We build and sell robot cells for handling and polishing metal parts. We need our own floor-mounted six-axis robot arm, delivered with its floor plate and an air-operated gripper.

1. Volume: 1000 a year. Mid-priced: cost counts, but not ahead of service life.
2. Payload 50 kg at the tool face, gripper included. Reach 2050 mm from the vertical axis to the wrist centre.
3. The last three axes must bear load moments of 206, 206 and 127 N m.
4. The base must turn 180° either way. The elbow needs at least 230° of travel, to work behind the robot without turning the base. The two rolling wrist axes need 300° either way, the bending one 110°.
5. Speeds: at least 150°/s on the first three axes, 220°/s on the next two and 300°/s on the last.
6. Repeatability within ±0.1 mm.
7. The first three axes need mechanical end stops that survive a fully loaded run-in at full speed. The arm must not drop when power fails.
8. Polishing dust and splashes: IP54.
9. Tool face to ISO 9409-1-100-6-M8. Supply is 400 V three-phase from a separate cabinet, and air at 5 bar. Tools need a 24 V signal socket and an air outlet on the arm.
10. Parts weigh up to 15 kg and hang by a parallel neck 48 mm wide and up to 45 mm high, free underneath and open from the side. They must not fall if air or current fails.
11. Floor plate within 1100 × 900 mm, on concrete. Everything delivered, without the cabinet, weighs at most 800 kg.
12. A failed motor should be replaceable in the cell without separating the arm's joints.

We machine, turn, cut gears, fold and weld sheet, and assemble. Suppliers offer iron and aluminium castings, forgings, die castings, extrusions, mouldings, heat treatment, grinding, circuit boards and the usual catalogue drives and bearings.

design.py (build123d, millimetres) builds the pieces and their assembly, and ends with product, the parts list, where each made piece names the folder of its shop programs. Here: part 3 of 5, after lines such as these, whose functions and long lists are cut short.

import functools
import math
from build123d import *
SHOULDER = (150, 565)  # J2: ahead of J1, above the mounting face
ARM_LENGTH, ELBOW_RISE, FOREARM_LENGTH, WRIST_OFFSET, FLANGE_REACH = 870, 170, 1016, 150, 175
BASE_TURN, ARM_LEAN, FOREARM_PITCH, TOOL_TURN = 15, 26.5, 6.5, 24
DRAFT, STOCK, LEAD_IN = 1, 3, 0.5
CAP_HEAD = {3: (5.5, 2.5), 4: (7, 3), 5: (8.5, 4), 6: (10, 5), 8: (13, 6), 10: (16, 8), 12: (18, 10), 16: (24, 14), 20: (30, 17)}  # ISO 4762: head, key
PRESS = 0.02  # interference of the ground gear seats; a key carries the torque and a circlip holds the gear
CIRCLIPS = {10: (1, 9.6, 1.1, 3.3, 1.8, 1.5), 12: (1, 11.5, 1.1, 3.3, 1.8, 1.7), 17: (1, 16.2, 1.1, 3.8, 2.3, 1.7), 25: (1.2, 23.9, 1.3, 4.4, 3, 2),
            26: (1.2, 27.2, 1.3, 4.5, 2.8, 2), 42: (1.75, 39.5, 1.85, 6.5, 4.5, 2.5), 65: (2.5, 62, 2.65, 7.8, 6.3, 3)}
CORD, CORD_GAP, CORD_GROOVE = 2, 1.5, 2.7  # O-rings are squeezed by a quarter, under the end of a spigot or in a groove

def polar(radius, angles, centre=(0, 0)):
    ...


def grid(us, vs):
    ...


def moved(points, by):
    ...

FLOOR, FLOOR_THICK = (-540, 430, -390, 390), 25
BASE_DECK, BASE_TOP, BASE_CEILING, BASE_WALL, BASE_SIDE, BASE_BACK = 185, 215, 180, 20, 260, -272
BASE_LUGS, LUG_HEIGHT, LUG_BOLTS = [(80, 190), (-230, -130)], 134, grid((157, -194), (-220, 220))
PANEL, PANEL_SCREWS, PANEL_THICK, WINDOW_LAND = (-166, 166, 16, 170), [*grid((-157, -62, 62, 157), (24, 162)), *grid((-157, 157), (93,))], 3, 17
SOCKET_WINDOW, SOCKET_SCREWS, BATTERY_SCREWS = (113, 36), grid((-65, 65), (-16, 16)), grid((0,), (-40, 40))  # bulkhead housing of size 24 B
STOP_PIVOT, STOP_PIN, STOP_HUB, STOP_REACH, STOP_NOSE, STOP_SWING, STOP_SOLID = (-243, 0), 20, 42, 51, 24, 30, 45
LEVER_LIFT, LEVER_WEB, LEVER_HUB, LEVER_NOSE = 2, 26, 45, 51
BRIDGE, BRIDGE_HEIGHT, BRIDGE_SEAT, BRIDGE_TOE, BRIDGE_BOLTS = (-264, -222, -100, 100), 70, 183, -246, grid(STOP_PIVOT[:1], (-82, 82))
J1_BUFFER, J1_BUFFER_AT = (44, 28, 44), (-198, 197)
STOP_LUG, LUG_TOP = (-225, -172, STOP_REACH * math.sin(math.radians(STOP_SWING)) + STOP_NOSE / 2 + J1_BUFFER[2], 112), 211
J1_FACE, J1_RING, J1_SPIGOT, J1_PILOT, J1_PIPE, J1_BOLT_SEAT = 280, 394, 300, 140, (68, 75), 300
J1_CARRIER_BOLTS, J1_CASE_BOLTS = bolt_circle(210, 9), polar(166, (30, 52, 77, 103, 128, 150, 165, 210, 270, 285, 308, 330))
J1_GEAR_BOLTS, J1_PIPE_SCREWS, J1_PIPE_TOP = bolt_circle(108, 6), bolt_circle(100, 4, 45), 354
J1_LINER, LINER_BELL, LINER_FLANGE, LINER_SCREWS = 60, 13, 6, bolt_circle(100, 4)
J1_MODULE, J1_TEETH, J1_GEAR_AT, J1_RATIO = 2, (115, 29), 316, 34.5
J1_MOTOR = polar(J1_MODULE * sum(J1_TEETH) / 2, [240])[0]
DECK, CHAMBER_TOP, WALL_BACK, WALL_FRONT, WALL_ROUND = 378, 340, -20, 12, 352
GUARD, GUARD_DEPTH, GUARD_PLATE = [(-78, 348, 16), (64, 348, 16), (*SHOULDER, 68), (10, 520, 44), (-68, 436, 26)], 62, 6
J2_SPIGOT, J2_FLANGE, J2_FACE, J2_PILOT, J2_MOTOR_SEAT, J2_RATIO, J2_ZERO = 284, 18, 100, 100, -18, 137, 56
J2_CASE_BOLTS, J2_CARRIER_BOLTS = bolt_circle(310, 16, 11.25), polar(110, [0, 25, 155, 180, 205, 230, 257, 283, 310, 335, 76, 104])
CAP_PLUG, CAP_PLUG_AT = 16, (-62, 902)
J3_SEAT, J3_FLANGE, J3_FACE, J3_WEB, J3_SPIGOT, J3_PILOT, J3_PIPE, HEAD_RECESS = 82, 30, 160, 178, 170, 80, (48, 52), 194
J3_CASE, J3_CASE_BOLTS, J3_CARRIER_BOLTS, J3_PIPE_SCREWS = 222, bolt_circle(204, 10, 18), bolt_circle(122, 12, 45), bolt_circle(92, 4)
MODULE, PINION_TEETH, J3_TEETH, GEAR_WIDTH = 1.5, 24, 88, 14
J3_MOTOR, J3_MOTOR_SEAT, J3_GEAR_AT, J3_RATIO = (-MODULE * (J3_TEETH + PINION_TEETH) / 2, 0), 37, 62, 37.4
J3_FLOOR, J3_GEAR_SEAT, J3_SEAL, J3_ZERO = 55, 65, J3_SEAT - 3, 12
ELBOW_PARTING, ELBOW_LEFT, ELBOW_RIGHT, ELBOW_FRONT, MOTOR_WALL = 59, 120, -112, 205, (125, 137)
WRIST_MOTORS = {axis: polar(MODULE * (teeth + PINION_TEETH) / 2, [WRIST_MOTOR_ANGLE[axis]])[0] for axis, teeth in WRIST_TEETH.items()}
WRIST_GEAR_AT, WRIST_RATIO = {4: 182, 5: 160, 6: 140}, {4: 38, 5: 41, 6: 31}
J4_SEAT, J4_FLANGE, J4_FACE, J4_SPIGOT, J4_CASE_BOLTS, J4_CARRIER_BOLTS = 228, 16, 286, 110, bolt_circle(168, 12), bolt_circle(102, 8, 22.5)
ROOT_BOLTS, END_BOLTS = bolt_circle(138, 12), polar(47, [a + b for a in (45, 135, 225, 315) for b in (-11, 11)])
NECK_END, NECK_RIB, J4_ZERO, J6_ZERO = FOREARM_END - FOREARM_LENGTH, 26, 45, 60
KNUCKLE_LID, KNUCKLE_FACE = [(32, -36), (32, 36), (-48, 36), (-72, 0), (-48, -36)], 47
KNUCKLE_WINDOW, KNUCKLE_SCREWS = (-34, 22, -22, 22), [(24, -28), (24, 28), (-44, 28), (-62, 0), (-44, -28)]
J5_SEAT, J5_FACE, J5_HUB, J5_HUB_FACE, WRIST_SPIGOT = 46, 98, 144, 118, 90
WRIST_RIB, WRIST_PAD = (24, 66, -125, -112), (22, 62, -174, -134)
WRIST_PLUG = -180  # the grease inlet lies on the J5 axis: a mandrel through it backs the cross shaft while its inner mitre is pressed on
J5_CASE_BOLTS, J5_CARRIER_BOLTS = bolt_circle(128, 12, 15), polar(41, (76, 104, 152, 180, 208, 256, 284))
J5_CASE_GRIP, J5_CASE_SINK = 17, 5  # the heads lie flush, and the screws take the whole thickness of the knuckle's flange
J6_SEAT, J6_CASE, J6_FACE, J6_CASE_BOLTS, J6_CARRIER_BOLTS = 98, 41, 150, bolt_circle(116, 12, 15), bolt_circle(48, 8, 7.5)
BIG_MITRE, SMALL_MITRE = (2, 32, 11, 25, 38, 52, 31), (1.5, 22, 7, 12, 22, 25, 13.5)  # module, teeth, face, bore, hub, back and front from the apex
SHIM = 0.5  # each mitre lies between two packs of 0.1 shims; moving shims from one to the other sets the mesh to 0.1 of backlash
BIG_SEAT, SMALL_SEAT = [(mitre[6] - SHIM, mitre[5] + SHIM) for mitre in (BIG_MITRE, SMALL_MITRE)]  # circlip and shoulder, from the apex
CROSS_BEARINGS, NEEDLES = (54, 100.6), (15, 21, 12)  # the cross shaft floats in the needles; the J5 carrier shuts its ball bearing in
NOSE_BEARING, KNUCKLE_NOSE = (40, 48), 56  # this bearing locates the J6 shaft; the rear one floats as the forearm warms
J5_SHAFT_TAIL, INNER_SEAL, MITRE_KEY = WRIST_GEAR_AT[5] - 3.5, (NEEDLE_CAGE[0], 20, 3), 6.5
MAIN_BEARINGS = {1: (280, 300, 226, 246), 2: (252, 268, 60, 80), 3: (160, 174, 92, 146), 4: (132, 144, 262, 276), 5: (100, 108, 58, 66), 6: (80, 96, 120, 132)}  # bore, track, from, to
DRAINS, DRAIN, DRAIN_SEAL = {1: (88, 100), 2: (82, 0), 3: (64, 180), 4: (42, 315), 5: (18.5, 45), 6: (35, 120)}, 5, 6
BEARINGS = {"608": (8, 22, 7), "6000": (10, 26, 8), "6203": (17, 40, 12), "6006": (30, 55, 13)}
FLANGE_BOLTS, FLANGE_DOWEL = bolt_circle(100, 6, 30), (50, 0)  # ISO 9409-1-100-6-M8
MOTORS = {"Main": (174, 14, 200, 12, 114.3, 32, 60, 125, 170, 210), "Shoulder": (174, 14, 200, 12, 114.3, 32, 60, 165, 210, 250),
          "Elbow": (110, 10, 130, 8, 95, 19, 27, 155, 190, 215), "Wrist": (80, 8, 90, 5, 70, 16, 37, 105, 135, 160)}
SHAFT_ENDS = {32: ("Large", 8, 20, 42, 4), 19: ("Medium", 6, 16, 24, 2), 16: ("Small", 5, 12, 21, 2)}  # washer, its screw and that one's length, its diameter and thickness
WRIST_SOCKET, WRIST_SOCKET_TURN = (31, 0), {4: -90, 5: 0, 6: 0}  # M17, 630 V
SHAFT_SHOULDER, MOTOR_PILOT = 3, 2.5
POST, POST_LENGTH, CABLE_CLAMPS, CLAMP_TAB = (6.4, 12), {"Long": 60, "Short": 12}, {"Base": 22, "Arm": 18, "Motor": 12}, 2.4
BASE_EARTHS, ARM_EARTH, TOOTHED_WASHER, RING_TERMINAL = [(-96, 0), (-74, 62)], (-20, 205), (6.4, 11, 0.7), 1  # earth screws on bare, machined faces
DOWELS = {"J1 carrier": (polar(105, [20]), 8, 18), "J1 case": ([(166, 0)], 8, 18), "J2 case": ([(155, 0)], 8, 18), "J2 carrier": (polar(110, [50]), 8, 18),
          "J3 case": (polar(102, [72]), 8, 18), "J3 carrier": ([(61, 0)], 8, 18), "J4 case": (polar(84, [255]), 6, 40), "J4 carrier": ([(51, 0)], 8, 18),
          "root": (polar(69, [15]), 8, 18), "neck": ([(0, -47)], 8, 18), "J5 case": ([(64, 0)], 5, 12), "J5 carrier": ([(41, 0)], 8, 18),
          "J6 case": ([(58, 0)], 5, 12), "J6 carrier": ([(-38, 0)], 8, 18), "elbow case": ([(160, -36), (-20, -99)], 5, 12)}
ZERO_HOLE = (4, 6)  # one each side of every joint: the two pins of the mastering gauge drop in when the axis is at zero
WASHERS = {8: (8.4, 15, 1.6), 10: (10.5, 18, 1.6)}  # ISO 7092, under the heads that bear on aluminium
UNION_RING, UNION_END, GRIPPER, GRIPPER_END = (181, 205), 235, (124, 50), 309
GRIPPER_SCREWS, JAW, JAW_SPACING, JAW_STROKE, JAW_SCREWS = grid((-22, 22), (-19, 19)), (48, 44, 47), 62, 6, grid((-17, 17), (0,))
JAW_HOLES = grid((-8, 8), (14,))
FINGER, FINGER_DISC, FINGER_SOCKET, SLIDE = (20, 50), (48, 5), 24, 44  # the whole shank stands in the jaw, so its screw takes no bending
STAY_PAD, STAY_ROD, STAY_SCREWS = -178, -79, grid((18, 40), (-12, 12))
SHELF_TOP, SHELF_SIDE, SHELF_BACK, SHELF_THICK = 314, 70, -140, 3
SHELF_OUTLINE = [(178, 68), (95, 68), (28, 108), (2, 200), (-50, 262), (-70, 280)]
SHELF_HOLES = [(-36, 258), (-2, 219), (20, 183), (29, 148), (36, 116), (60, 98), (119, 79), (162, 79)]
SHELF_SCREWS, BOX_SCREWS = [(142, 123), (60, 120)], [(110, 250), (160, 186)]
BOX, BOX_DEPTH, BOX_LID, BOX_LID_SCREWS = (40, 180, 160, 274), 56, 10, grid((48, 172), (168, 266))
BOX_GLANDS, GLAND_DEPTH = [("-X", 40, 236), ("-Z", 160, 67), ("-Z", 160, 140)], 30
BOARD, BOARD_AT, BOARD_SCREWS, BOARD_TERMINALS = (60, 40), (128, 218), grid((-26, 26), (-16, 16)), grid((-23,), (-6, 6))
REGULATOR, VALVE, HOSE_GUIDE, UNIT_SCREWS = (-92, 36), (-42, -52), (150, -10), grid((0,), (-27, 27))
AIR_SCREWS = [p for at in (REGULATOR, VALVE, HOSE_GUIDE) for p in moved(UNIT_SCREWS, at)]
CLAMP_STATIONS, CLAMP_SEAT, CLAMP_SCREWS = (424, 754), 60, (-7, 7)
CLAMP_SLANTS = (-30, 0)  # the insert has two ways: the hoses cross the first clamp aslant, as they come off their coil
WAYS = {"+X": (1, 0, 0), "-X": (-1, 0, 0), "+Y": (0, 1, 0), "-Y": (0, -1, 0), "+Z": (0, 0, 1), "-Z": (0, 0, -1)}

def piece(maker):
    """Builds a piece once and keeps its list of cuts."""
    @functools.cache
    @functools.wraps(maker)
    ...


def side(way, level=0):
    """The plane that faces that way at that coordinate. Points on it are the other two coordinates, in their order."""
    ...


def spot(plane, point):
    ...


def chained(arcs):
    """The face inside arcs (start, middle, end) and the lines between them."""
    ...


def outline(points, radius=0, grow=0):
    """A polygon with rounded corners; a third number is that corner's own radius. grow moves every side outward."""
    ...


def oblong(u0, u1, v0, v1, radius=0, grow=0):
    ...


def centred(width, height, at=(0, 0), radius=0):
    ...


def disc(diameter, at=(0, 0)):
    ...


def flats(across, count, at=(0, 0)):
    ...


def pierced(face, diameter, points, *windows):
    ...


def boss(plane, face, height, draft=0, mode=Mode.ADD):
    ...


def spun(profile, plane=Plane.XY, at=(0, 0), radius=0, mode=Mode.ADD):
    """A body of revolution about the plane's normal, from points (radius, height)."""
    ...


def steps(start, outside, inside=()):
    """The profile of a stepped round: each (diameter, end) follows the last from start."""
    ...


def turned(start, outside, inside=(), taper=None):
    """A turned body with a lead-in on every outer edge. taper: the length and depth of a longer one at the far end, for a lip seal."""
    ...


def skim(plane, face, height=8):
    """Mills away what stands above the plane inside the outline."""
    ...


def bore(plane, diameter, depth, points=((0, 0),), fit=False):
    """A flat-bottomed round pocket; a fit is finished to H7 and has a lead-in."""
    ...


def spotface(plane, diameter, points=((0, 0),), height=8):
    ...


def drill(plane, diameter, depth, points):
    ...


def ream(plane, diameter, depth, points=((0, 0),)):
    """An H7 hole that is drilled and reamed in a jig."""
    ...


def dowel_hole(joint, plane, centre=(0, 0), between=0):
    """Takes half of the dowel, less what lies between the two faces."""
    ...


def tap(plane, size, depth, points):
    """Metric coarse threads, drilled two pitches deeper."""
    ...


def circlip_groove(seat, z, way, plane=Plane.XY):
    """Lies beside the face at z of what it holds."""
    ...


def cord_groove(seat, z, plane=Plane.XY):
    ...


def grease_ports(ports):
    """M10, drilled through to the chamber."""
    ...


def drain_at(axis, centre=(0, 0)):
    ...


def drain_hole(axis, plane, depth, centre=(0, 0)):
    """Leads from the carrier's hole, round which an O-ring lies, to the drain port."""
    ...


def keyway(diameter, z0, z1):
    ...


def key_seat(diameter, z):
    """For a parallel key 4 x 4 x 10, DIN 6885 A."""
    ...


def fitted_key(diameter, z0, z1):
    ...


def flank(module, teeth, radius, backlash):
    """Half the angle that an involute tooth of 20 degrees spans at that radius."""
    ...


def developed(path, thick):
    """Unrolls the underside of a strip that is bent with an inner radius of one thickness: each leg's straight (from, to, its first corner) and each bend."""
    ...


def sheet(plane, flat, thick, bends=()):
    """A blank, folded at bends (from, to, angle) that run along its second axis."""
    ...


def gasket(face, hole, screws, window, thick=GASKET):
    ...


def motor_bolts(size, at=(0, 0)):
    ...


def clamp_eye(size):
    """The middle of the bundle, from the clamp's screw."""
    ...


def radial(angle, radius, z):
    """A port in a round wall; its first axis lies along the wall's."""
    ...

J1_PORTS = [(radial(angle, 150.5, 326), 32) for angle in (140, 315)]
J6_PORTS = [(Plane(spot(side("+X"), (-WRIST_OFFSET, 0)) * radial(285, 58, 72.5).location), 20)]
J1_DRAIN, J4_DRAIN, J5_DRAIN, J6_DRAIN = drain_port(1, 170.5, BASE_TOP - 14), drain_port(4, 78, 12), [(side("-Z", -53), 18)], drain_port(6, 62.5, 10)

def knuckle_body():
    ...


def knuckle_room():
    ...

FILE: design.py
@piece
def make_knuckle():
    with BuildPart() as knuckle:
        add(knuckle_body())
        add(knuckle_room(), mode=Mode.SUBTRACT)
        neck, seat, window, nose = side("-X", NECK_END), side("-Y", -J5_SEAT), side("+Y", KNUCKLE_FACE), side("+X", KNUCKLE_NOSE)
        spotface(seat, J5_HUB + 4, height=9)
        bore(seat, WRIST_SPIGOT, 6, fit=True)
        tap(seat, 5, 17, J5_CASE_BOLTS)
        dowel_hole("J5 case", seat)
        ream(side("-Z", -J5_HUB / 2), *ZERO_HOLE, [(0, 5 - J5_SEAT)])
        skim(neck, disc(250), 5)
        bore(neck, 70, 92, fit=True)
        bore(neck.offset(-92), 69, 23)
        tap(neck, 8, 19, END_BOLTS)
        dowel_hole("neck", neck)
        skim(window, outline(KNUCKLE_LID, 8, 14), 4)
        skim(window.offset(-14), oblong(*KNUCKLE_WINDOW, 18), 14)
        tap(window, 5, 10, KNUCKLE_SCREWS)
        spotface(nose, 50, height=4)
        bore(nose, BEARINGS["6000"][1], KNUCKLE_NOSE - NOSE_BEARING[0], fit=True)
        bore(side("+X", NOSE_BEARING[0]), 22, 6)
        circlip_groove(BEARINGS["6000"][1], NOSE_BEARING[1], 1, side("+X"))
        grease_ports(J5_DRAIN)
    return knuckle.part


@piece
def make_knuckle_lid():
    with BuildPart() as lid:
        sheet(Plane.XY, pierced(outline(KNUCKLE_LID, 8), 5.5, KNUCKLE_SCREWS), 3)
    return lid.part


@piece
def make_knuckle_gasket():
    return gasket(outline(KNUCKLE_LID, 8), 5.5, KNUCKLE_SCREWS, oblong(*KNUCKLE_WINDOW, 18))


J6_AXIS = (-WRIST_OFFSET, 0)


@functools.cache
def wrist_body():
    with BuildPart() as wrist:
        spun([(0, 65), (J5_HUB / 2, 65), (J5_HUB / 2, J5_HUB_FACE - 4, 12), (0, J5_HUB_FACE + 2)], side("-Y"))
        spun([(0, -28), (29, -26, 22), (31, 50, 6), (58, 58, 6), (58, 84, 2), (69, 87, 2), (69, J6_SEAT + 8), (0, J6_SEAT + 8)], side("+X"), J6_AXIS)
        spun([(0, WRIST_OFFSET), (13, WRIST_OFFSET), (12, 2 - WRIST_PLUG), (0, 3 - WRIST_PLUG)], side("-Y"))
        for way in ("+Z", "-Z"):
            boss(side(way), oblong(-24, 68, -WRIST_OFFSET, -105, 8), 27, 3)
            boss(side(way), oblong(9, 56, STAY_PAD - 4, -WRIST_OFFSET, 4), 21, 2)
            boss(side(way), oblong(*WRIST_RIB, 4), 46, 2)
        boss(side("+Z"), oblong(*WRIST_PAD, 5), 36, 2)
        with BuildPart(mode=Mode.INTERSECT) as draft:
            for way in ("+Z", "-Z"):
                boss(side(way), oblong(-90, J6_SEAT + 4, -240, -65.5), 80, DRAFT)
    return wrist.part


@functools.cache
def wrist_room():
    with BuildPart() as room:
        spun(steps(55, [(110, J5_FACE - STOCK), (30, WRIST_OFFSET)]), side("-Y"))
        spun(steps(-17, [(32, 68), (84, J6_SEAT + 10)]), side("+X"), J6_AXIS)
    return room.part


@piece
def make_wrist_body():
    with BuildPart() as wrist:
        add(wrist_body())
        add(wrist_room(), mode=Mode.SUBTRACT)
        hub, seat, pad, inlet = side("+Y", -J5_FACE), side("+X", J6_SEAT), side("-Y", STAY_PAD), side("-Y", WRIST_PLUG)
        spotface(side("+Y", -69), J5_HUB + 6, height=5)
        spotface(hub, 117, height=J5_FACE - 69)
        bore(hub, 56, 4, fit=True)
        shoulder = CROSS_BEARINGS[1] + BEARINGS["6203"][2]
        bore(hub.offset(-4), BEARINGS["6203"][1], shoulder - J5_FACE - 4, fit=True)
        bore(side("+Y", -shoulder), 37, WRIST_OFFSET + 19 - shoulder)
        drill(hub, 11, 12, J5_CARRIER_BOLTS)
        dowel_hole("J5 carrier", hub)
        ream(side("-Z", -J5_HUB / 2), *ZERO_HOLE, [(0, -77)])
        skim(seat, disc(190, J6_AXIS), 5)
        bore(seat, WRIST_SPIGOT, 19, [J6_AXIS], fit=True)
        bore(side("+X", 68), BEARINGS["6203"][1], 28, [J6_AXIS], fit=True)
        bore(side("+X", 40), 37, 59, [J6_AXIS])
        tap(seat, 5, 11, moved(J6_CASE_BOLTS, J6_AXIS))
        dowel_hole("J6 case", seat, J6_AXIS)
        ream(Plane(spot(seat, J6_AXIS) * radial(J6_ZERO, 69, -5).location), *ZERO_HOLE)
        spotface(side("-Y", -J5_FACE - 9), 18.5, J5_CARRIER_BOLTS, 14)
        skim(pad, oblong(9, 52, -45, 45, 11), 12)
        tap(pad, 5, 8, STAY_SCREWS)
        spotface(inlet, 26, height=4)
        tap(inlet, 10, 14, [(0, 0)])
        grease_ports(J6_PORTS)
    return wrist.part


@piece
def make_cross_shaft():
    """z runs from the wrist centre toward the J6 axis. It is hardened and ground where the needles run."""
    seat, (front, back), (near, far) = SMALL_MITRE[3] + PRESS / 2, SMALL_SEAT, CROSS_BEARINGS
    with BuildPart() as shaft:
        turned(front - 2.5, [(seat, back), (NEEDLES[0] - 0.01, near + NEEDLES[2] + 3), (17, far - 3), (21, far), (17.01, WRIST_OFFSET - back), (seat, WRIST_OFFSET - front + 2.5)])
        circlip_groove(17, far + BEARINGS["6203"][2], 1)
        circlip_groove(SMALL_MITRE[3], front, -1)
        circlip_groove(SMALL_MITRE[3], WRIST_OFFSET - front, 1)
        key_seat(SMALL_MITRE[3], back - MITRE_KEY)
        key_seat(SMALL_MITRE[3], WRIST_OFFSET - back + MITRE_KEY)
    return shaft.part


@piece
def make_tool_flange():
    """ISO 9409-1-100-6-M8: 125 h8 outside, 63 H7 recess, 8 H7 dowel hole."""
    thick = FLANGE_REACH - J6_FACE
    with BuildPart() as flange:
        turned(0, [(125, thick)], [(28, 4), (20, thick - 7), (63, thick)])
        bore(side("+Z", thick - 7), 14, 9, J6_CARRIER_BOLTS)
        drill(side("+Z", thick - 16), 9, 9, J6_CARRIER_BOLTS)
        tap(side("+Z", thick), 8, 16, FLANGE_BOLTS)
        bore(side("+Z", thick), 8, 10, [FLANGE_DOWEL], fit=True)
        dowel_hole("J6 carrier", side("-Z"))
        ream(radial(J6_ZERO, 62.5, 6), *ZERO_HOLE)
        drain_hole(6, side("-Z"), 10)
        grease_ports(J6_DRAIN)
    return flange.part


# ---- Tool and its equipment
@piece
def make_jaw():
    with BuildPart() as jaw:
        boss(Plane.XY, centred(*JAW[:2]), JAW[2])
        tip = side("+Z", JAW[2])
        bore(tip, FINGER[0], FINGER_SOCKET, fit=True)
        tap(tip.offset(-FINGER_SOCKET), 6, 14, [(0, 0)])
        bore(tip, 11, 7, JAW_SCREWS)
        drill(tip.offset(-7), 6.6, JAW[2] - 7, JAW_SCREWS)
        drill(side("+Y", JAW[1] / 2), 4, JAW[1], JAW_HOLES)
    return jaw.part


@piece
def make_finger():
    with BuildPart() as finger:
        end = FINGER[1] + FINGER_DISC[1]
        turned(-FINGER_SOCKET, [(FINGER[0] - 0.03, FINGER[1]), (FINGER_DISC[0], end)], [(6.6, end)])
    return finger.part


@piece
def make_stay_block():
    """Holds the rod that keeps the ring of the air union from turning."""
    with BuildPart() as block:
        boss(side("+X", 10), oblong(STAY_PAD - 14, -WRIST_OFFSET + 10, STAY_ROD - 9, 46), 40)
        skim(side("-X", 51), oblong(STAY_PAD, -110, -34, 75, 7), 41)
        skim(side("-X", 42), oblong(-220, -110, -115, -46, 11), 32)
        skim(side("-X", 51), oblong(-220, -WRIST_OFFSET - 10, -115, -46, 7), 9)
        drill(side("-X", 42), 6.6, 8, [(-WRIST_OFFSET, STAY_ROD)])
        drill(side("-Y", STAY_PAD - 14), 5.5, 14, STAY_SCREWS)
        skim(side("+X", 50), oblong(-240, -90, -140, 100))
    return block.part


@piece
def make_stay_rod():
    with BuildPart() as rod:
        turned(0, [(14, 60), (10, 152)])
        tap(side("-Z"), 6, 14, [(0, 0)])
    return rod.part


@piece
def make_shelf():
    """The dark plate beside the elbow, folded over it to carry the air units."""
    legs, bends = developed([(ELBOW_RIGHT - SHELF_THICK, 0), (ELBOW_RIGHT - SHELF_THICK, -SHELF_TOP), (SHELF_SIDE, -SHELF_TOP)], SHELF_THICK)
    across = lambda y: legs[1][2] + y - ELBOW_RIGHT + SHELF_THICK
    upright = lambda points: [(z, x) for x, z in points]
    front, back = SHELF_OUTLINE[0][0], SHELF_OUTLINE[-1][0]
    flat = outline([*upright(SHELF_OUTLINE), (across(-95), back), (across(-95), SHELF_BACK), (legs[1][1], SHELF_BACK), (legs[1][1], front)], 5)
    holes = [*(disc(9, p) for p in upright(SHELF_SCREWS)), *(disc(5.5, p) for p in upright(BOX_SCREWS)), *(disc(4.5, (across(y), x)) for x, y in AIR_SCREWS)]
    with BuildPart() as shelf:
        sheet(Plane((0, ELBOW_RIGHT - SHELF_THICK, 0), (0, 0, 1), (0, 1, 0)), pierced(flat, 8, upright(SHELF_HOLES), *holes), SHELF_THICK, bends)
    return shelf.part


@piece
def make_valve_board():
    """Terminals, lamp and free-wheeling diode of the gripper valve"""
    with BuildPart() as board:
        boss(Plane.XY, pierced(centred(*BOARD), 3.2, BOARD_SCREWS), 1.6)
    return board.part


# ---- Bought units. Reducers lie in the frames of their links, motors in their own with the mounting face at z = 0
# Each reducer is sold with its main bearing and output seal, and each motor with its shaft seal
@piece
def make_stator(size):
    flange, thick, _, screw, pilot, shaft, _, length, _, _ = MOTORS[size]
    with BuildPart() as stator:
        boss(side("-Z"), pierced(centred(flange, flange, radius=flange / 8), screw * 1.1, motor_bolts(size)), thick)
        boss(side("-Z"), flats(flange - 1, 8), length)
        boss(Plane.XY, disc(pilot - 0.04), MOTOR_PILOT)
        spun(steps(-length, [(0.6 * flange, -thick - 4), (shaft + 6.1, 3)]), mode=Mode.SUBTRACT)
    return stator.part


@piece
def make_rotor(size):
    flange, thick, _, _, _, shaft, grip, length, brake, _ = MOTORS[size]
    end = SHAFT_SHOULDER + grip - 0.5
    with BuildPart() as rotor:
        spun(steps(-brake - 8, [(shaft + 6, -length - 16), (0.7 * flange, -length - 11), (shaft + 6, -length + 6), (0.6 * flange - 1, -thick - 10), (shaft + 6, SHAFT_SHOULDER), (shaft + PRESS, end)]))
        fitted_key(shaft, SHAFT_SHOULDER + 2, end - 1)
        tap(side("+Z", end), *SHAFT_ENDS[shaft][1:3], [(0, 0)])
    return rotor.part


@piece
def make_brake(size):
    flange, _, _, _, _, shaft, _, length, brake, _ = MOTORS[size]
    with BuildPart() as housing:
        boss(side("-Z", -length), flats(flange - 3, 8), brake - length)
        if size == "Wrist":
            boss(side("-Z", -brake), disc(20, WRIST_SOCKET), 10)
        elif size != "Elbow":
            boss(side("-Z", -brake + 26), oblong(80, 124, -34, 34, 4), 26)
        spun(steps(-brake, [(shaft + 6.1, -length - 16.2), (0.7 * flange + 2, -length - 10.8), (shaft + 6.1, -length)]), mode=Mode.SUBTRACT)
    return housing.part


@piece
def make_encoder(size):
    shaft, _, _, brake, end = MOTORS[size][5:]
    cap = 20 if size == "Wrist" else 32
    with BuildPart() as encoder:
        spun([(0, -end), (cap - 1, -end, 4), (cap, -brake), (shaft / 2 + 4, -brake), (shaft / 2 + 4, -brake - 9), (0, -brake - 9)])
    return encoder.part


def main_bearing(axis, play=0):
    """The bearing between a reducer's case and carrier, which takes the thrust and the tilting moment of its axis."""
    seat, track, start, end = MAIN_BEARINGS[axis]
    return [(seat + play, start - play), (track + play, end + play)]


def pipe_seal(pipe, z):
    """The groove in a hollow carrier for the O-ring round the cable pipe."""
    return [(pipe + 0.3, z - CORD_GROOVE / 2), (pipe + 2 * CORD_GAP, z + CORD_GROOVE / 2), (pipe + 0.3, z + 4)]


@piece
def make_j1_case():
    with BuildPart() as case:
        spun(steps(BASE_TOP + 3, [(356, J1_FACE), (J1_SPIGOT - 0.04, J1_FACE + 9 - CORD_GAP)], [*main_bearing(1, 0.1), (280.1, J1_FACE + 9 - CORD_GAP)]))
        tap(side("+Z", J1_FACE), 12, 25, J1_CASE_BOLTS)
        dowel_hole("J1 case", side("+Z", J1_FACE))
    return case.part


@piece
def make_j1_carrier():
    with BuildPart() as carrier:
        spun(steps(BASE_TOP - 5, [(J1_PILOT - 0.04, BASE_TOP), *main_bearing(1), (280, J1_FACE + 7)], [*pipe_seal(J1_PIPE[1], BASE_TOP), (78, 268), (140.1, 280), (126, J1_FACE + 7)]))
        tap(side("-Z", BASE_TOP), 16, 30, J1_CARRIER_BOLTS)
        dowel_hole("J1 carrier", side("-Z", BASE_TOP))
        drill(side("-Z", BASE_TOP), DRAIN, J1_FACE + 7 - BASE_TOP, drain_at(1))
    return carrier.part


@piece
def make_j1_input():
    with BuildPart() as sleeve:
        spun(steps(268.1, [(140, 279.9), (125.9, J1_GEAR_AT), (85.96, J1_GEAR_AT + 8)], [(78, J1_GEAR_AT + 8)]))
        tap(side("+Z", J1_GEAR_AT), 8, 18, J1_GEAR_BOLTS)
    return sleeve.part


@piece
def make_j2_case():
    with BuildPart() as case:
        spun(steps(WALL_FRONT - 10 + CORD_GAP, [(J2_SPIGOT - 0.04, WALL_FRONT), (336, WALL_FRONT + J2_FLANGE), (284, J2_FACE - 4)], [*main_bearing(2, 0.1), (252.1, J2_FACE - 4)]), side("+Y"))
        drill(side("+Y", WALL_FRONT + J2_FLANGE), 13.5, J2_FLANGE, J2_CASE_BOLTS)
        dowel_hole("J2 case", side("-Y", WALL_FRONT))
    return case.part


@piece
def make_j2_carrier():
    with BuildPart() as carrier:
        spun(steps(6, [*main_bearing(2), (252, J2_FACE), (J2_PILOT - 0.04, J2_FACE + 5)], [(52.1, 66), (0, J2_FACE + 5)]), side("+Y"))
        tap(side("+Y", J2_FACE), 16, 30, J2_CARRIER_BOLTS)
        dowel_hole("J2 carrier", side("+Y", J2_FACE))
        drill(side("+Y", J2_FACE), DRAIN, J2_FACE, drain_at(2))
    return carrier.part


@piece
def make_j2_input():
    shaft, length = MOTORS["Main"][5:7]
    with BuildPart() as gear:
        turned(0, [(52, length)], [(shaft, length)])
        keyway(shaft, 0, length)
    return gear.part


@piece
def make_j3_case():
    with BuildPart() as case:
        spun(steps(J3_SEAT - 5.5, [(J3_SPIGOT - 0.04, J3_SEAT), (J3_CASE, J3_SEAT + J3_FLANGE), (186, J3_FACE - 3)], [*main_bearing(3, 0.1), (160.1, J3_FACE - 3)]), side("+Y"))
        cord_groove(J3_SPIGOT, J3_SEAL, side("+Y"))
        drill(side("+Y", J3_SEAT + J3_FLANGE), 11, J3_FLANGE, J3_CASE_BOLTS)
        dowel_hole("J3 case", side("-Y", J3_SEAT))
    return case.part


@piece
def make_j3_carrier():
    with BuildPart() as carrier:
        spun(steps(80, [*main_bearing(3), (160, J3_FACE), (J3_PILOT - 0.04, J3_FACE + 4)], [(62.1, 130), (70.1, 140), *pipe_seal(J3_PIPE[1], J3_FACE)]), side("+Y"))
        tap(side("+Y", J3_FACE), 12, 26, J3_CARRIER_BOLTS)
        dowel_hole("J3 carrier", side("+Y", J3_FACE))
        drill(side("+Y", J3_FACE), DRAIN, J3_FACE - 80, drain_at(3))
    return carrier.part


@piece
def make_j3_input():
    with BuildPart() as sleeve:
        spun(steps(J3_FLOOR + 0.5, [(J3_GEAR_SEAT + PRESS, J3_GEAR_AT + GEAR_WIDTH), (74, 79.5), (62, 130.1), (70, 139.9)], [(54, 139.9)]))
        circlip_groove(J3_GEAR_SEAT, J3_GEAR_AT, -1)
        fitted_key(J3_GEAR_SEAT, J3_GEAR_AT + 1, J3_GEAR_AT + GEAR_WIDTH - 1)
    return sleeve.part


@piece
def make_j4_case():
    with BuildPart() as case:
        spun(steps(J4_SEAT - 11 + CORD_GAP, [(J4_SPIGOT - 0.04, J4_SEAT), (182, J4_SEAT + J4_FLANGE), (155, J4_FACE - 1)], [(100, 232), *main_bearing(4, 0.1), (132.1, J4_FACE - 1)]), side("+X"))
        drill(side("+X", J4_SEAT + J4_FLANGE), 6.6, J4_FLANGE, J4_CASE_BOLTS)
        dowel_hole("J4 case", side("-X", J4_SEAT), between=J4_SEAT - ELBOW_FRONT)
    return case.part


@piece
def make_j4_carrier():
    with BuildPart() as carrier:
        spun(steps(232.1, [*main_bearing(4), (132, J4_FACE), (63.96, J4_FACE + 5 - CORD_GAP)], [(50.1, 270), (60.1, 280), (36, J4_FACE + 5 - CORD_GAP)]), side("+X"))
        tap(side("+X", J4_FACE), 8, 18, J4_CARRIER_BOLTS)
        dowel_hole("J4 carrier", side("+X", J4_FACE))
        drill(side("+X", J4_FACE), DRAIN, J4_FACE - J4_SEAT, drain_at(4))
    return carrier.part


@piece
def make_j4_input():
    start = WRIST_GEAR_AT[4]
    with BuildPart() as sleeve:
        spun(steps(start - 6, [(42 + PRESS, start + GEAR_WIDTH), (50, 270.1), (60, 279.9)], [(32, 279.9)]))
        circlip_groove(42, start, -1)
        fitted_key(42, start + 1, start + GEAR_WIDTH - 1)
    return sleeve.part


@piece
def make_j5_case():
    with BuildPart() as case:
        spun(steps(J5_SEAT - 6 + CORD_GAP, [(WRIST_SPIGOT - 0.04, J5_SEAT), (J5_HUB, 68), (114, J5_FACE - 2)], [(76, 53), *main_bearing(5, 0.1), (100.1, J5_FACE - 2)]), side("-Y"))
        bore(side("-Y", -J5_SEAT - J5_CASE_GRIP - J5_CASE_SINK), 9.5, J5_CASE_SINK, J5_CASE_BOLTS)
        drill(side("-Y", -J5_SEAT - J5_CASE_GRIP), 5.5, J5_CASE_GRIP, J5_CASE_BOLTS)
        dowel_hole("J5 case", side("+Y", -J5_SEAT))
    return case.part


@piece
def make_j5_carrier():
    with BuildPart() as carrier:
        spun(steps(53.1, [*main_bearing(5), (100, J5_FACE), (55.96, J5_FACE + 4 - CORD_GAP)], [(29.1, 88), (34.1, 94), (29.1, 96), (35, J5_FACE + 4 - CORD_GAP)]), side("-Y"))
        tap(side("-Y", -J5_FACE), 10, 20, J5_CARRIER_BOLTS)
        dowel_hole("J5 carrier", side("-Y", -J5_FACE))
        drill(side("-Y", -J5_FACE - 4), DRAIN, J5_FACE - J5_SEAT, drain_at(5))
    return carrier.part


@piece
def make_j5_input():
    """The J5 reducer is of the compact kind, with no cable bore: only its input shaft is drilled, for the cross shaft."""
    near, (_, seat, width) = CROSS_BEARINGS[0], NEEDLES
    with BuildPart() as sleeve:
        spun(steps(BIG_SEAT[0] - 3, [(BIG_MITRE[3] + PRESS, BIG_SEAT[1]), (29, 88.1), (34, 93.9)], [(17, near), (seat, near + width + 1), (seat + 0.5, 93.9)]))
        circlip_groove(BIG_MITRE[3], BIG_SEAT[0], -1)
        key_seat(BIG_MITRE[3], BIG_SEAT[1] - MITRE_KEY)
    return sleeve.part


@piece
def make_j6_case():
    with BuildPart() as case:
        spun(steps(J6_SEAT - 19 + CORD_GAP, [(WRIST_SPIGOT - 0.04, J6_SEAT), (132, J6_SEAT + J6_CASE)], [(76, 84), *main_bearing(6, 0.1), (80.1, J6_SEAT + J6_CASE)]))
        drill(side("+Z", J6_SEAT + J6_CASE), 5.5, J6_CASE, J6_CASE_BOLTS)
        dowel_hole("J6 case", side("-Z", J6_SEAT))
    return case.part


@piece
def make_j6_carrier():
    with BuildPart() as carrier:
        spun(steps(84.1, [*main_bearing(6), (80, J6_SEAT + J6_CASE + 0.5), (100, J6_FACE), (27.96, J6_FACE + 3)], [(20.1, 120), (0, J6_FACE + 3)]))
        tap(side("+Z", J6_FACE), 8, 19, J6_CARRIER_BOLTS)
        dowel_hole("J6 carrier", side("+Z", J6_FACE))
        drill(side("+Z", J6_FACE), DRAIN, J6_FACE - 84, drain_at(6))
    return carrier.part


@piece
def make_j6_input():
    with BuildPart() as shaft:
        spun(steps(SMALL_SEAT[0] - 2.5, [(SMALL_MITRE[3] + PRESS, SMALL_SEAT[1]), (17, 52), (20, 119.9)]))
        circlip_groove(SMALL_MITRE[3], SMALL_SEAT[0], -1)
        key_seat(SMALL_MITRE[3], SMALL_SEAT[1] - MITRE_KEY)
    return shaft.part


@piece
def make_mitre(size):
    """A straight mitre gear with its apex at the origin."""
    module, teeth, face, seat, hub, back, front = size
    cone, spur = module * teeth / math.sqrt(2), teeth * math.sqrt(2)
    toe = 1 - face / cone
    heel = lambda r, across=0: Vector((cone + r * math.cos(across) - cone) / math.sqrt(2), r * math.sin(across), (2 * cone - r * math.cos(across)) / math.sqrt(2))
    sides = [tuple(heel(r, way * flank(module, spur, r, 0.05)) for r in (cone - 1.5 * module, cone, cone + module)[::-way]) for way in (-1, 1)]
    sections = [chained([tuple(p * share for p in arc) for arc in sides]) for share in (0.999, toe + 0.001)]
    tooth, root, rim = Solid.make_loft([s.outer_wire() for s in sections], True), heel(cone - 1.25 * module), heel(cone - 2.2 * module)
    with BuildPart() as gear:
        spun([(seat / 2, front), (0.94 * rim.X * toe, front), (rim.X * toe, rim.Z * toe), (root.X * toe, root.Z * toe), (root.X, root.Z), (rim.X, rim.Z), (hub / 2, rim.Z), (hub / 2, back), (seat / 2, back)])
        with PolarLocations(0, teeth):
            add(tooth)
        keyway(seat, 5, back)
    return gear.part


@piece
def make_screw(size, length):
    head, key = CAP_HEAD[size]
    with BuildPart() as screw:
        spun(steps(-length, [(size, 0), (head, size)]))
        chamfer(screw.edges().group_by(Axis.Z)[-1], size / 10)
        boss(side("-Z", size), flats(key, 6), 0.55 * size, mode=Mode.SUBTRACT)
    return screw.part


@piece
def make_ring(inside, outside, width):
    """Bearing rings, bushes, washers, pins and caps."""
    with BuildPart() as ring:
        spun(steps(0, [(outside, width)], [(inside, width)]))
    return ring.part


def make_race(name, outer):
    inside, outside, width = BEARINGS[name]
    track = inside + 0.32 * (outside - inside)
    return make_ring(track + 0.1, outside, width) if outer else make_ring(inside, track, width)


def make_end_washer(shaft):
    _, screw, _, outside, thick = SHAFT_ENDS[shaft]
    return make_ring(screw + 0.4, outside, thick)


@piece
def make_lip_seal(shaft, outside, width):
    r, rim, skin = shaft / 2, outside / 2, width / 5
    with BuildPart() as seal:
        spun([(r + 0.6 * skin, 0), (rim, 0), (rim, width), (rim - skin, width), (rim - skin, skin), (r + 1.6 * skin, skin), (r + 1.3 * skin, 0.9 * width), (r, 0.75 * width)])
    return seal.part


@piece
def make_o_ring(inside):
    with BuildPart() as ring:
        Torus((inside + CORD) / 2, CORD / 2)
    return ring.part


@piece
def make_circlip(size):
    thick, root, _, lug, back, eye = CIRCLIPS[size]
    out = math.copysign(1, size - root)
    inner, outer = [disc(root), disc(root + 1.6 * out * back, (0, 0.2 * out * back))][::int(out)]
    reach = (root + out * lug) / 2
    ends = [270 + way * math.degrees(math.asin(lug / reach)) for way in (-1, 1)]
    with BuildPart() as clip:
        boss(Plane.XY, outer.cut(inner, outline([(0, 0), *polar(size, ends)])).faces()[0], thick)
        for at in polar(reach, ends):
            boss(Plane.XY, disc(lug - 0.1, at), thick)
            boss(Plane.XY, disc(eye, at), thick, mode=Mode.SUBTRACT)
    return clip.part


@piece
def make_nut(size, across, height, collar=0):
    with BuildPart() as nut:
        boss(Plane.XY, pierced(flats(across, 6), size, [(0, 0)]), height)
        spun(steps(0, [(across - 0.6, height + collar)], [(size, height + collar)]))
    return nut.part


@piece
def make_sunk_plug():
    with BuildPart() as plug:
        boss(side("-Z"), disc(10), 10)
        boss(side("-Z"), flats(5, 6), 4, mode=Mode.SUBTRACT)
    return plug.part


@piece
def make_key():
    with BuildPart() as key:
        boss(side("+X"), centred(4, 10, radius=2), 4)
    return key.part


@piece
def make_anchor():
    """Stud, washer and nut, without the length that lies in the concrete"""
    with BuildPart() as anchor:
        spun(steps(-FLOOR_THICK, [(20, 0), (37, 3), (20, 42)]))
        boss(side("+Z", 3), flats(30, 6), 17)
    return anchor.part


@piece
def make_buffer(diameter, height):
    with BuildPart() as buffer:
        spun(steps(-10, [(10, 0), (diameter, height)]))
        fillet(buffer.edges().group_by(Axis.Z)[-1], 5)
    return buffer.part


@piece
def make_block_buffer():
    """Polyurethane, bonded between two steel plates."""
    width, height, length = J1_BUFFER
    with BuildPart() as buffer:
        boss(Plane.XY, centred(width, height, radius=2), 10)
        boss(Plane.XY, centred(width - 4, height - 4, radius=3), length)
        boss(side("-Z", length), centred(width, height, radius=2), 5)
        tap(side("-Z"), 8, 10, [(0, 0)])
    return buffer.part


@piece
def make_grease_plug():
    with BuildPart() as plug:
        spun(steps(-8, [(10, 0), (14, 3)]))
        boss(side("-Z", 3), flats(5, 6), 5, mode=Mode.SUBTRACT)
    return plug.part

@piece
def make_cable_clamp(size, ears=1):
    """DIN 3016: a steel band with a rubber lining."""
    bundle, eye = CABLE_CLAMPS[size], clamp_eye(size)
    holes = [(0, 0), (0, 2 * eye[0])][:ears]
    with BuildPart() as clamp:
        boss(Plane.XY, pierced(oblong(-9, 9, -8, max(eye[0] - 1, holes[-1][1] + 8), 2), 6.4, holes), CLAMP_TAB)
        spun(steps(-10, [(bundle + 5, 10)], [(bundle, 10)]), side("+X"), eye, 1)
    return clamp.part


@piece
def make_edge_guard():
    with BuildPart() as guard:
        spun([(46, -2, 3), (51.5, -2), (51.5, 0), (50, 0), (50, GUARD_PLATE), (46, GUARD_PLATE, 3.5)])
    return guard.part


@piece
def make_hole_plug():
    with BuildPart() as plug:
        spun(steps(-6, [(CAP_PLUG + 1, 0), (22, 3)], [(12, 0), (0, 3)]))
        fillet(plug.edges().group_by(Axis.Z)[-1], 2)
    return plug.part


@piece
def make_port_plug():
    with BuildPart() as plug:
        spun(steps(-4, [(5, 0), (10, 3)]))
        boss(side("-Z", 3), flats(3, 6), 2.5, mode=Mode.SUBTRACT)
    return plug.part


@piece
def make_cabinet_socket():
    with BuildPart() as socket:
        boss(Plane.XY, pierced(centred(140, 43, radius=4), 4.5, SOCKET_SCREWS), 5)
        boss(Plane.XY, centred(120, 43, radius=5), 28)
        boss(side("-Z"), centred(111, 34, radius=3), 8)
        boss(side("-Z", 28), centred(112, 35, radius=3), 14, mode=Mode.SUBTRACT)
        for way in (-1, 1):  # locking levers
            boss(side("+Z", 16), oblong(36 * way, 82 * way, -28.5, 28.5, 5).cut(oblong(0, 75 * way, -21, 21)).faces()[0], 9)
    return socket.part


@piece
def make_battery_box():
    with BuildPart() as box:
        boss(Plane.XY, pierced(centred(78, 92, radius=4), 4.5, BATTERY_SCREWS), 5)
        boss(Plane.XY, centred(76, 71, radius=8), 76)
    return box.part


@piece
def make_bulkhead(thread, barrel, length, passage=0):
    """A socket or air coupling that its own nut holds in a panel."""
    with BuildPart() as bulkhead:
        spun(steps(-PANEL_THICK - 8, [(thread, 0), (barrel, length)], [(passage, length)]))
        boss(Plane.XY, pierced(flats(thread + 5, 6), thread, [(0, 0)]), 4)
    return bulkhead.part


@piece
def make_air_elbow(tube):
    with BuildPart() as fitting:
        spun(steps(-4, [(5, 0), (11, 16)]))
        boss(side("+X"), disc(tube + 4, (0, 10)), 18)
        boss(side("+X"), disc(tube - 2, (0, 10)), 18, mode=Mode.SUBTRACT)
        boss(side("+Z", -4), disc(2.5), 15, mode=Mode.SUBTRACT)
    return fitting.part


RING_PORTS = [radial(a, 68, sum(UNION_RING) / 2) for a in (10, 26)]
ROTOR_PORTS = [radial(a, 67, 218) for a in (160, 184)]
RING_SPARES, ROTOR_SPARES = [radial(a, 68, sum(UNION_RING) / 2) for a in (-6, 42, 100, 135)], [radial(a, 67, 218) for a in (100, 140, 204)]
GRIPPER_PORTS = [Plane((x, GRIPPER[1] / 2, z), (-1, 0, 0), (0, 1, 0)) for x, z in ((-6, 262), (-6, 280))]
VALVE_PORTS = [Plane((x, y, 24), WAYS[way], (0, 0, 1)) for x, y, way in ((-18, 0, "+Y"), (18, -7, "+X"), (18, 7, "+X"))]
REGULATOR_PORTS = [Plane((0, 20, 34), (1, 0, 0), (0, 1, 0)), Plane((22, 0, 34), (0, -1, 0), (1, 0, 0))]


@piece
def make_union_rotor():
    with BuildPart() as rotor:
        spun(steps(FLANGE_REACH - 6, [(62.96, FLANGE_REACH), (125, UNION_RING[0] - 0.1), (112, UNION_RING[1] + 0.1), (136, UNION_END)]))
        bore(side("+Z", UNION_END), 14, 17, FLANGE_BOLTS)
        drill(side("+Z", UNION_END - 17), 9, 43, FLANGE_BOLTS)
        bore(side("-Z", FLANGE_REACH), 8, 9, [FLANGE_DOWEL])
        tap(side("+Z", UNION_END), 6, 13, GRIPPER_SCREWS)
        for port in ROTOR_PORTS + ROTOR_SPARES:
            spotface(port, 13, height=2)
            tap(port, 5, 6, [(0, 0)])
    return rotor.part


@piece
def make_union_ring():
    with BuildPart() as ring:
        spun(steps(UNION_RING[0], [(138, UNION_RING[1])], [(112.1, UNION_RING[1])]))
        boss(side("+Z", UNION_RING[0] + 2), pierced(centred(26, 28, (0, STAY_ROD + 2), 2), 10.4, [(0, STAY_ROD)]), 20)
        for port in RING_PORTS + RING_SPARES:
            spotface(port, 13, height=2)
            tap(port, 5, 6, [(0, 0)])
    return ring.part


@piece
def make_gripper():
    with BuildPart() as body:
        boss(side("+Z", UNION_END), centred(*GRIPPER, radius=2), GRIPPER_END - UNION_END)
        for way in (-1, 1):
            middle = (way * (JAW_SPACING + JAW_STROKE) / 2, 0)
            boss(side("+Z", UNION_END), centred(14, 60, (way * (GRIPPER[0] / 2 - 7), 0)), 26, mode=Mode.SUBTRACT)
            boss(side("-Z", GRIPPER_END), centred(SLIDE + JAW_STROKE, 18.1, middle), 8, mode=Mode.SUBTRACT)
            boss(side("-Z", GRIPPER_END - 7.95), centred(SLIDE + JAW_STROKE, 24.1, middle), 8.1, mode=Mode.SUBTRACT)
        boss(side("-Z", GRIPPER_END - 15.95), centred(JAW_SPACING + 2 * JAW_STROKE + 2, 17.2), 8.2, mode=Mode.SUBTRACT)
        bore(side("+Z", GRIPPER_END), 10.6, 14, GRIPPER_SCREWS)
        drill(side("+Z", GRIPPER_END - 14), 6.6, 60, GRIPPER_SCREWS)
        for port in GRIPPER_PORTS:
            tap(port, 5, 6, [(0, 0)])
    return body.part


@piece
def make_gripper_slide():
    with BuildPart() as slide:
        boss(side("-Z", GRIPPER_END + 2), centred(SLIDE, 18), 10)
        boss(side("-Z", GRIPPER_END - 8), centred(SLIDE, 24), 8)
        boss(side("-Z", GRIPPER_END - 16), oblong(-45, 0, 0.1, 8.5), 8)
        tap(side("+Z", GRIPPER_END + 2), 6, 11, JAW_SCREWS)
    return slide.part


@piece
def make_hose_clamp():
    with BuildPart() as clamp:
        boss(side("+X", -14), outline([(-13, 0), (13, 0), (26, 14, 6), (26, 44, 20), (-26, 44, 20), (-26, 14, 6)]), 28)
        for slant in CLAMP_SLANTS:
            boss(side("+X").rotated((0, 0, slant)).offset(-25), disc(13, (0, 24)), 50, mode=Mode.SUBTRACT)
        bore(side("+Z", 44), 9, 38, grid(CLAMP_SCREWS, (0,)))
        drill(side("+Z", 6), 5.5, 6, grid(CLAMP_SCREWS, (0,)))
    return clamp.part


@piece
def make_clip(cable):
    """The ribs of its foot are 0.6 larger than the hole."""
    with BuildPart() as clip:
        spun(steps(-SHELF_THICK, [(8.6, -2.4), (6, -1.8), (8.6, -1.2), (6, -0.6), (8.6, 0), (10, 1.5)]))
        spun(steps(-2, [(cable + 3, 2)], [(cable, 2)]), side("+X"), (0, 2 + cable / 2))
    return clip.part


def unit_foot():
    boss(Plane.XY, pierced(centred(20, 64, radius=4), 4.5, UNIT_SCREWS), 5)


@piece
def make_hose_guide():
    with BuildPart() as guide:
        unit_foot()
        boss(Plane.XY, centred(12, 26), 40)
        spun(steps(-95, [(19, -70), (16, -52), (21, -24), (17, 22)]), side("+X"), (0, 24))
        boss(side("+X", -95), disc(13, (0, 24)), 120, mode=Mode.SUBTRACT)
    return guide.part


@piece
def make_valve():
    with BuildPart() as valve:
        unit_foot()
        boss(Plane.XY, oblong(-58, 28, -14, 14, 2), 24)
        for port in VALVE_PORTS:
            tap(port, 5, 6, [(0, 0)])
    return valve.part


@piece
def make_regulator():
    with BuildPart() as regulator:
        unit_foot()
        boss(Plane.XY, centred(44, 40, radius=6), 54)
        spun(steps(54, [(13, 64), (42, 88)]))
        boss(side("-X", -22), disc(28, (0, 32)), 8)
        for port in REGULATOR_PORTS:
            tap(port, 5, 6, [(0, 0)])
    return regulator.part


@piece
def make_regulator_knob():
    with BuildPart() as knob:
        spun([(0, 30), (17, 30), (16, 64, 3), (0, 64)], side("-X"), (0, 32))
    return knob.part


BOX_BACK = ELBOW_RIGHT - SHELF_THICK
GLANDS = [Plane(spot(side(way, level), (BOX_BACK - GLAND_DEPTH, along) if way == "-X" else (along, BOX_BACK - GLAND_DEPTH))) for way, level, along in BOX_GLANDS]


@piece
def make_junction_box():
    with BuildPart() as box:
        boss(side("-Y", BOX_BACK), oblong(*BOX, 6), BOX_DEPTH)
        boss(side("-Y", BOX_BACK - 3), pierced(oblong(*BOX, 6, -4), 17, BOX_LID_SCREWS), BOX_DEPTH, mode=Mode.SUBTRACT)
        for at in moved(BOARD_SCREWS, BOARD_AT):
            boss(side("-Y", BOX_BACK), disc(7, at), 12)
        tap(side("-Y", BOX_BACK - 12), 3, 8, moved(BOARD_SCREWS, BOARD_AT))
        tap(side("-Y", BOX_BACK - BOX_DEPTH), 4, 10, BOX_LID_SCREWS)
        drill(side("-Y", BOX_BACK - 3), 5.5, 3, BOX_SCREWS)
        for gland in GLANDS:
            bore(gland, 16, 4)
        bore(side("-X", BOX[0]), 26, 1, [(BOX_BACK - GLAND_DEPTH, 194)])
    return box.part


@piece
def make_box_lid():
    face = BOX_BACK - BOX_DEPTH - BOX_LID
    with BuildPart() as lid:
        boss(side("+Y", face), oblong(*BOX, 6), BOX_LID)
        boss(side("-Y", face), oblong(BOX[0] + 17, BOX[1] - 17, *BOX[2:]), 2, 30)
        boss(side("-Y", face + BOX_LID), oblong(BOX[0] + 18, BOX[1] - 18, BOX[2] + 4, BOX[3] - 4, 3), BOX_LID - 1, mode=Mode.SUBTRACT)
        bore(side("-Y", face), 8, 5, BOX_LID_SCREWS)
        drill(side("-Y", face + 5), 4.5, 5, BOX_LID_SCREWS)
    return lid.part


@piece
def make_gland():
    with BuildPart() as gland:
        spun(steps(-8, [(16, 0), (15, 25)]))
        boss(Plane.XY, flats(19, 6), 3.5)
        boss(side("+Z", 6), flats(19, 6), 14)
        boss(side("+Z", -8), disc(6.2), 33, mode=Mode.SUBTRACT)
    return gland.part


# ---- The frames of the links as the robot stands
TURRET = Pos(0, 0, FLOOR_THICK)
BASE = TURRET * Rot(0, 0, BASE_TURN)
HUB = TURRET * Pos(SHOULDER[0], 0, SHOULDER[1])
ARM = HUB * Rot(0, -ARM_LEAN, 0)
ARM_HEAD = ARM * Pos(0, 0, ARM_LENGTH)
ELBOW = ARM_HEAD * Rot(0, ARM_LEAN - FOREARM_PITCH, 0)
FORE = ELBOW * Pos(0, 0, ELBOW_RISE)
KNUCKLE = FORE * Pos(FOREARM_LENGTH, 0, 0)
WRIST = KNUCKLE * Rot(0, 90 + FOREARM_PITCH, 0)
NOSE = WRIST * spot(side("+X"), J6_AXIS)
TOOL = NOSE * Rot(0, 0, TOOL_TURN)
SHELF = ELBOW * Pos(0, 0, SHELF_TOP)


def seat(frame, way, level=0, at=(0, 0), turn=0):
    return frame * spot(side(way, level), at) * Rot(0, 0, turn)


def flat_on(frame, axis, level):
    """Where a flat piece lies whose outline is drawn in the other two coordinates: from level toward +X, or toward -Y."""
    return seat(frame, {"X": "+X", "Y": "-Y"}[axis], level)


def point(frame, x=0, y=0, z=0):
    return [round(v, 3) for v in (frame * Pos(x, y, z)).position]


def toward(frame, way="+Z"):
    return [round(v, 6) for v in ((frame * Pos(WAYS.get(way, way))).position - frame.position).normalized()]


def meshing(direction, gear_turn, teeth, pinion):
    """The turn of a pinion that lies in that direction from its gear, so that gap meets tooth."""
    return direction + 180 - (0.5 - (direction - gear_turn) * teeth / 360) * 360 / pinion


J6_SHAFT_TURN = 90 - FOREARM_PITCH + 180 / SMALL_MITRE[1]  # its mitre meshes with that of the cross shaft
SHAFTS = {4: seat(FORE, "+X"), 5: seat(FORE, "+X"), 6: seat(FORE, "+X", turn=J6_SHAFT_TURN)}
J5_INPUT, CROSS, J6_INPUT = seat(KNUCKLE, "-Y", turn=180 / BIG_MITRE[1]), seat(WRIST, "-Y"), NOSE * Rot(0, 0, 180 / SMALL_MITRE[1])
MOTOR_AT = {1: seat(TURRET, "-Z", DECK, J1_MOTOR), 2: seat(HUB, "+Y", J2_MOTOR_SEAT, turn=90), 3: seat(ELBOW, "+Y", J3_MOTOR_SEAT, J3_MOTOR),
            **{axis: seat(FORE, "+X", MOTOR_WALL[0], at, WRIST_SOCKET_TURN[axis]) for axis, at in WRIST_MOTORS.items()}}

# ---- Order of assembly. Screws are class 12.9 and go in with thread locker, which also seals the holes that open into grease
# On washers in aluminium they are tightened to 20 kN (M8) and 30 kN (M10), under 190 MPa on the seat
# The case and carrier flanges of J2 and J3 drive by friction: their faces are bare and degreased,
# and their screws are tightened crosswise to 60 N m (M10), 120 N m (M12) and 300 N m (M16)
# So do the J5 case (M5 at 9 N m), the J6 case (M5 at 7 N m) and the tool flange on its carrier (M8 at 40 N m)
PLACES, BODIES, JOINS, ORDER = {}, {"base": []}, [], [[]]


def put(name, body, places, way=None, travel=150, joined=None):
    """One step; without a way the copies go in with the step before."""
    copies = []
    for place in places if isinstance(places, list) else [places]:
        PLACES.setdefault(name, []).append(place)
        copies.append(f"{name}-{len(PLACES[name])}")
    BODIES.setdefault(body, []).extend(copies)
    if way:
        ORDER[-1].append({"put": [], "from": way, "travel": travel})
    ORDER[-1][-1]["put"] += copies
    JOINS.extend([copy, *joined] for copy in copies if joined)
    return copies[0]


def begin_group():
    ORDER.append([])


def put_group(name, way, travel):
    built = ORDER.pop()
    ORDER[-1] += [{"group": name, "steps": built}, {"put": ["@" + name], "from": way, "travel": travel}]


def screws(size, length, body, frame, plane, points=((0, 0),), singly=False, aside=None):
    """aside: the way from which a screw comes under what overhangs it."""
    way = toward(frame * plane.location)
    for batch in [[p] for p in points] if singly else [points]:
        put(f"Screw M{size}x{length}", body, [frame * spot(plane, p) for p in batch], way, length + 2)
        if aside:
            ORDER[-1][-1] = {"put": ORDER[-1][-1]["put"], "path": [[v * (length + 16) for v in way], [v * 400 for v in aside]]}


def washered(size, length, body, frame, plane, points, singly=False):
    for batch in [[p] for p in points] if singly else [points]:
        put(f"Washer M{size}", body, [frame * spot(plane, p) for p in batch], toward(frame * plane.location), 20)
        screws(size, length, body, frame, plane.offset(WASHERS[size][2]), batch)


def dowel(joint, body, frame, plane, holder):
    """Pressed half way into the holder, whose face is the plane."""
    points, diameter, length = DOWELS[joint]
    name = {8: "Dowel pin", 5: "Small dowel pin", 6: "Long dowel pin"}[diameter]
    put(name, body, [frame * spot(plane.offset(-length / 2), p) for p in points], toward(frame * plane.location), length, (holder, "press"))


def cable_clamp(size, body, place, under=0):
    """under: what lies between the ear and the tapped hole; the screw goes in by one diameter at least."""
    put(f"{size} cable clamp", body, place, toward(place), 10)
    screws(6, 5 * math.ceil((CLAMP_TAB + under + 6) / 5), body, place, side("+Z", CLAMP_TAB))


def posted_clamp(post, size, body, place, under=0):
    put(f"{post} tie post", body, place, toward(place), 12)
    cable_clamp(size, body, place * Pos(0, 0, POST_LENGTH[post]), POST_LENGTH[post] + under)


def bearing(name, place, way, shaft, housing, travel=40):
    put(f"Bearing {name} inner", shaft[0], place, way, travel, (shaft[1], "press"))
    put(f"Bearing {name} outer", housing[0], place, joined=(housing[1], "press"))


def circlip(size, body, frame, z, way):
    """Goes on beside the face at z of what it holds."""
    put(f"Circlip {size}", body, frame * Pos(0, 0, z + min(way, 0) * CIRCLIPS[size][0]), toward(frame, (0, 0, way)), 45)


def o_ring(size, body, frame, z, way, travel=25):
    put(f"O-ring {size}", body, frame * Pos(0, 0, z), toward(frame, (0, 0, way)), travel)


def lock_nuts(body, frame, plane, points):
    put("Lock nut", body, [frame * spot(plane, p) for p in points], toward(frame * plane.location), 8)


def key(body, frame, diameter, z):
    put("Key", body, frame * Pos(diameter / 2 - 2.5, 0, z), toward(frame, "+X"), 10)


def mitre(name, body, apex, shaft, travel):
    """Shims, key, gear, shims and circlip go on from the side of the apex."""
    size, (front, back) = (BIG_MITRE[3], BIG_SEAT) if name == "Large" else (SMALL_MITRE[3], SMALL_SEAT)
    way = toward(apex, "-Z")
    put(f"{name} shim pack", body, apex * Pos(0, 0, back - SHIM), way, travel)
    key(body, apex, size, back - MITRE_KEY)
    put(f"{name} mitre gear", body, apex, way, travel, (shaft, "press"))
    put(f"{name} shim pack", body, apex * Pos(0, 0, front), way, travel)
    circlip(size, body, apex, front, -1)


def motor(axis, size, body, pinion, turn, screw_length):
    """A motor goes in with its pinion, which is warmed and shrunk onto the keyed shaft."""
    at, rotor, (washer, screw, length, _, thick) = MOTOR_AT[axis], f"J{axis} rotor", SHAFT_ENDS[MOTORS[size][5]]
    shaft, end = at * Rot(0, 0, turn), SHAFT_SHOULDER + MOTORS[size][6]
    o_ring(int(MOTORS[size][4] - 2 * CORD), body, at, MOTOR_PILOT + CORD_GAP / 2, -1)
    begin_group()
    put(f"J{axis} motor stator", body, at, toward(at))
    put(f"J{axis} motor rotor", rotor, shaft)
    put(f"J{axis} motor brake", body, at)
    put(f"J{axis} motor encoder", body, at)
    put(pinion, rotor, shaft * Pos(0, 0, SHAFT_SHOULDER), toward(at), 80, (f"J{axis} motor rotor-1", "press"))
    put(f"{washer} end washer", rotor, shaft * Pos(0, 0, end), toward(at), 80)
    screws(screw, length, rotor, shaft, side("+Z", end + thick))
    put_group(f"J{axis} motor", toward(at, "-Z"), 90)
    screws(MOTORS[size][3], screw_length, body, at, side("-Z", -MOTORS[size][1]), motor_bolts(size))


def sunk_plugs(body, frame, ports):
    for port, _ in ports:
        put("Sunk plug", body, frame * port.offset(-1).location, toward(frame * port.location), 14)


def drain_seal(axis, body, frame, face):
    """Lies in the recess in that face."""
    o_ring(DRAIN_SEAL, body, frame * spot(face, drain_at(axis)[0]), -CORD_GAP / 2, 1, 5)


def earth_screws(body, frame, plane, points):
    """Each holds one ring terminal down on its toothed washer."""
    screws(6, 12, body, frame, plane.offset(TOOTHED_WASHER[2] + RING_TERMINAL), points)


def bulkhead(name, thread, body, place):
    put(name, body, place, toward(place), 30)
    put(f"Panel nut M{thread}", body, place * Pos(0, 0, -PANEL_THICK - 4), toward(place, "-Z"), 20)


def elbows(body, frame, ports, turn=0, name="Air elbow"):
    for port in ports:
        put(name, body, frame * port.location * Rot(0, 0, turn), toward(frame * port.location), 12)


UP, DOWN, LEFT, RIGHT = [0, 0, 1], [0, 0, -1], [0, 1, 0], [0, -1, 0]
AHEAD, BEHIND = toward(FORE, "+X"), toward(FORE, "-X")

# J1
put("Base", "base", BASE, UP)
STOP = seat(BASE, "+Z", BRIDGE_SEAT, STOP_PIVOT)
put("Stop pivot", "base", STOP, UP, 20, ("Base-1", "press"))
put("Stop lever", "J1 stop", STOP * Pos(0, 0, LEVER_LIFT), UP, 80)
for way, inward, outward in ((-1, "+Y", "-Y"), (1, "-Y", "+Y")):
    put("J1 buffer", "base", seat(BASE, inward, way * STOP_LUG[2], J1_BUFFER_AT), UP, 40)
    screws(8, 40, "base", BASE, side(outward, way * STOP_LUG[3]), [J1_BUFFER_AT])
put("Stop bridge", "base", BASE * Pos(0, 0, BRIDGE_SEAT), UP, 80)
screws(12, 75, "base", BASE, side("+Z", BRIDGE_SEAT + BRIDGE_HEIGHT - 13), BRIDGE_BOLTS)
screws(16, 30, "base", BASE, side("+Z", LUG_HEIGHT), LUG_BOLTS)
dowel("J1 carrier", "base", BASE, side("+Z", BASE_TOP), "Base-1")
sunk_plugs("base", BASE, J1_DRAIN)
drain_seal(1, "base", BASE, side("+Z", BASE_TOP))
put("J1 reducer carrier", "base", BASE, UP)
put("J1 reducer case", "turret", TURRET)
put("J1 reducer input", "J1 gear", TURRET)
screws(16, 60, "base", BASE, side("-Z", BASE_CEILING), J1_CARRIER_BOLTS)
o_ring(J1_PIPE[1], "base", BASE, BASE_TOP, 1, 120)
put("J1 cable pipe", "base", BASE * Pos(0, 0, BASE_CEILING), DOWN, 380)
screws(6, 20, "base", BASE, side("-Z", BASE_CEILING - 8), J1_PIPE_SCREWS)
put("J1 pipe liner", "base", BASE * Pos(0, 0, BASE_CEILING - 8), DOWN, 380)
screws(5, 12, "base", BASE, side("-Z", BASE_CEILING - 8 - LINER_FLANGE), LINER_SCREWS)
put("Toothed washer", "base", [seat(BASE, "-Z", BASE_CEILING, at) for at in BASE_EARTHS], DOWN, 10)
put("J1 centre gear", "J1 gear", TURRET * Pos(0, 0, J1_GEAR_AT), UP)
screws(8, 25, "J1 gear", TURRET, side("+Z", J1_GEAR_AT + 11), J1_GEAR_BOLTS)
dowel("J1 case", "turret", TURRET, side("+Z", J1_FACE), "J1 reducer case-1")
begin_group()
put("Turret", "turret", TURRET, UP)
put("J1 pipe seal", "turret", seat(TURRET, "-Z", CHAMBER_TOP + 8), DOWN, joined=("Turret-1", "press"))
o_ring(295, "turret", TURRET, J1_FACE + 9 - CORD_GAP / 2, -1)
sunk_plugs("turret", TURRET, J1_PORTS)
put("Stop dog", "turret", TURRET, DOWN, 30)
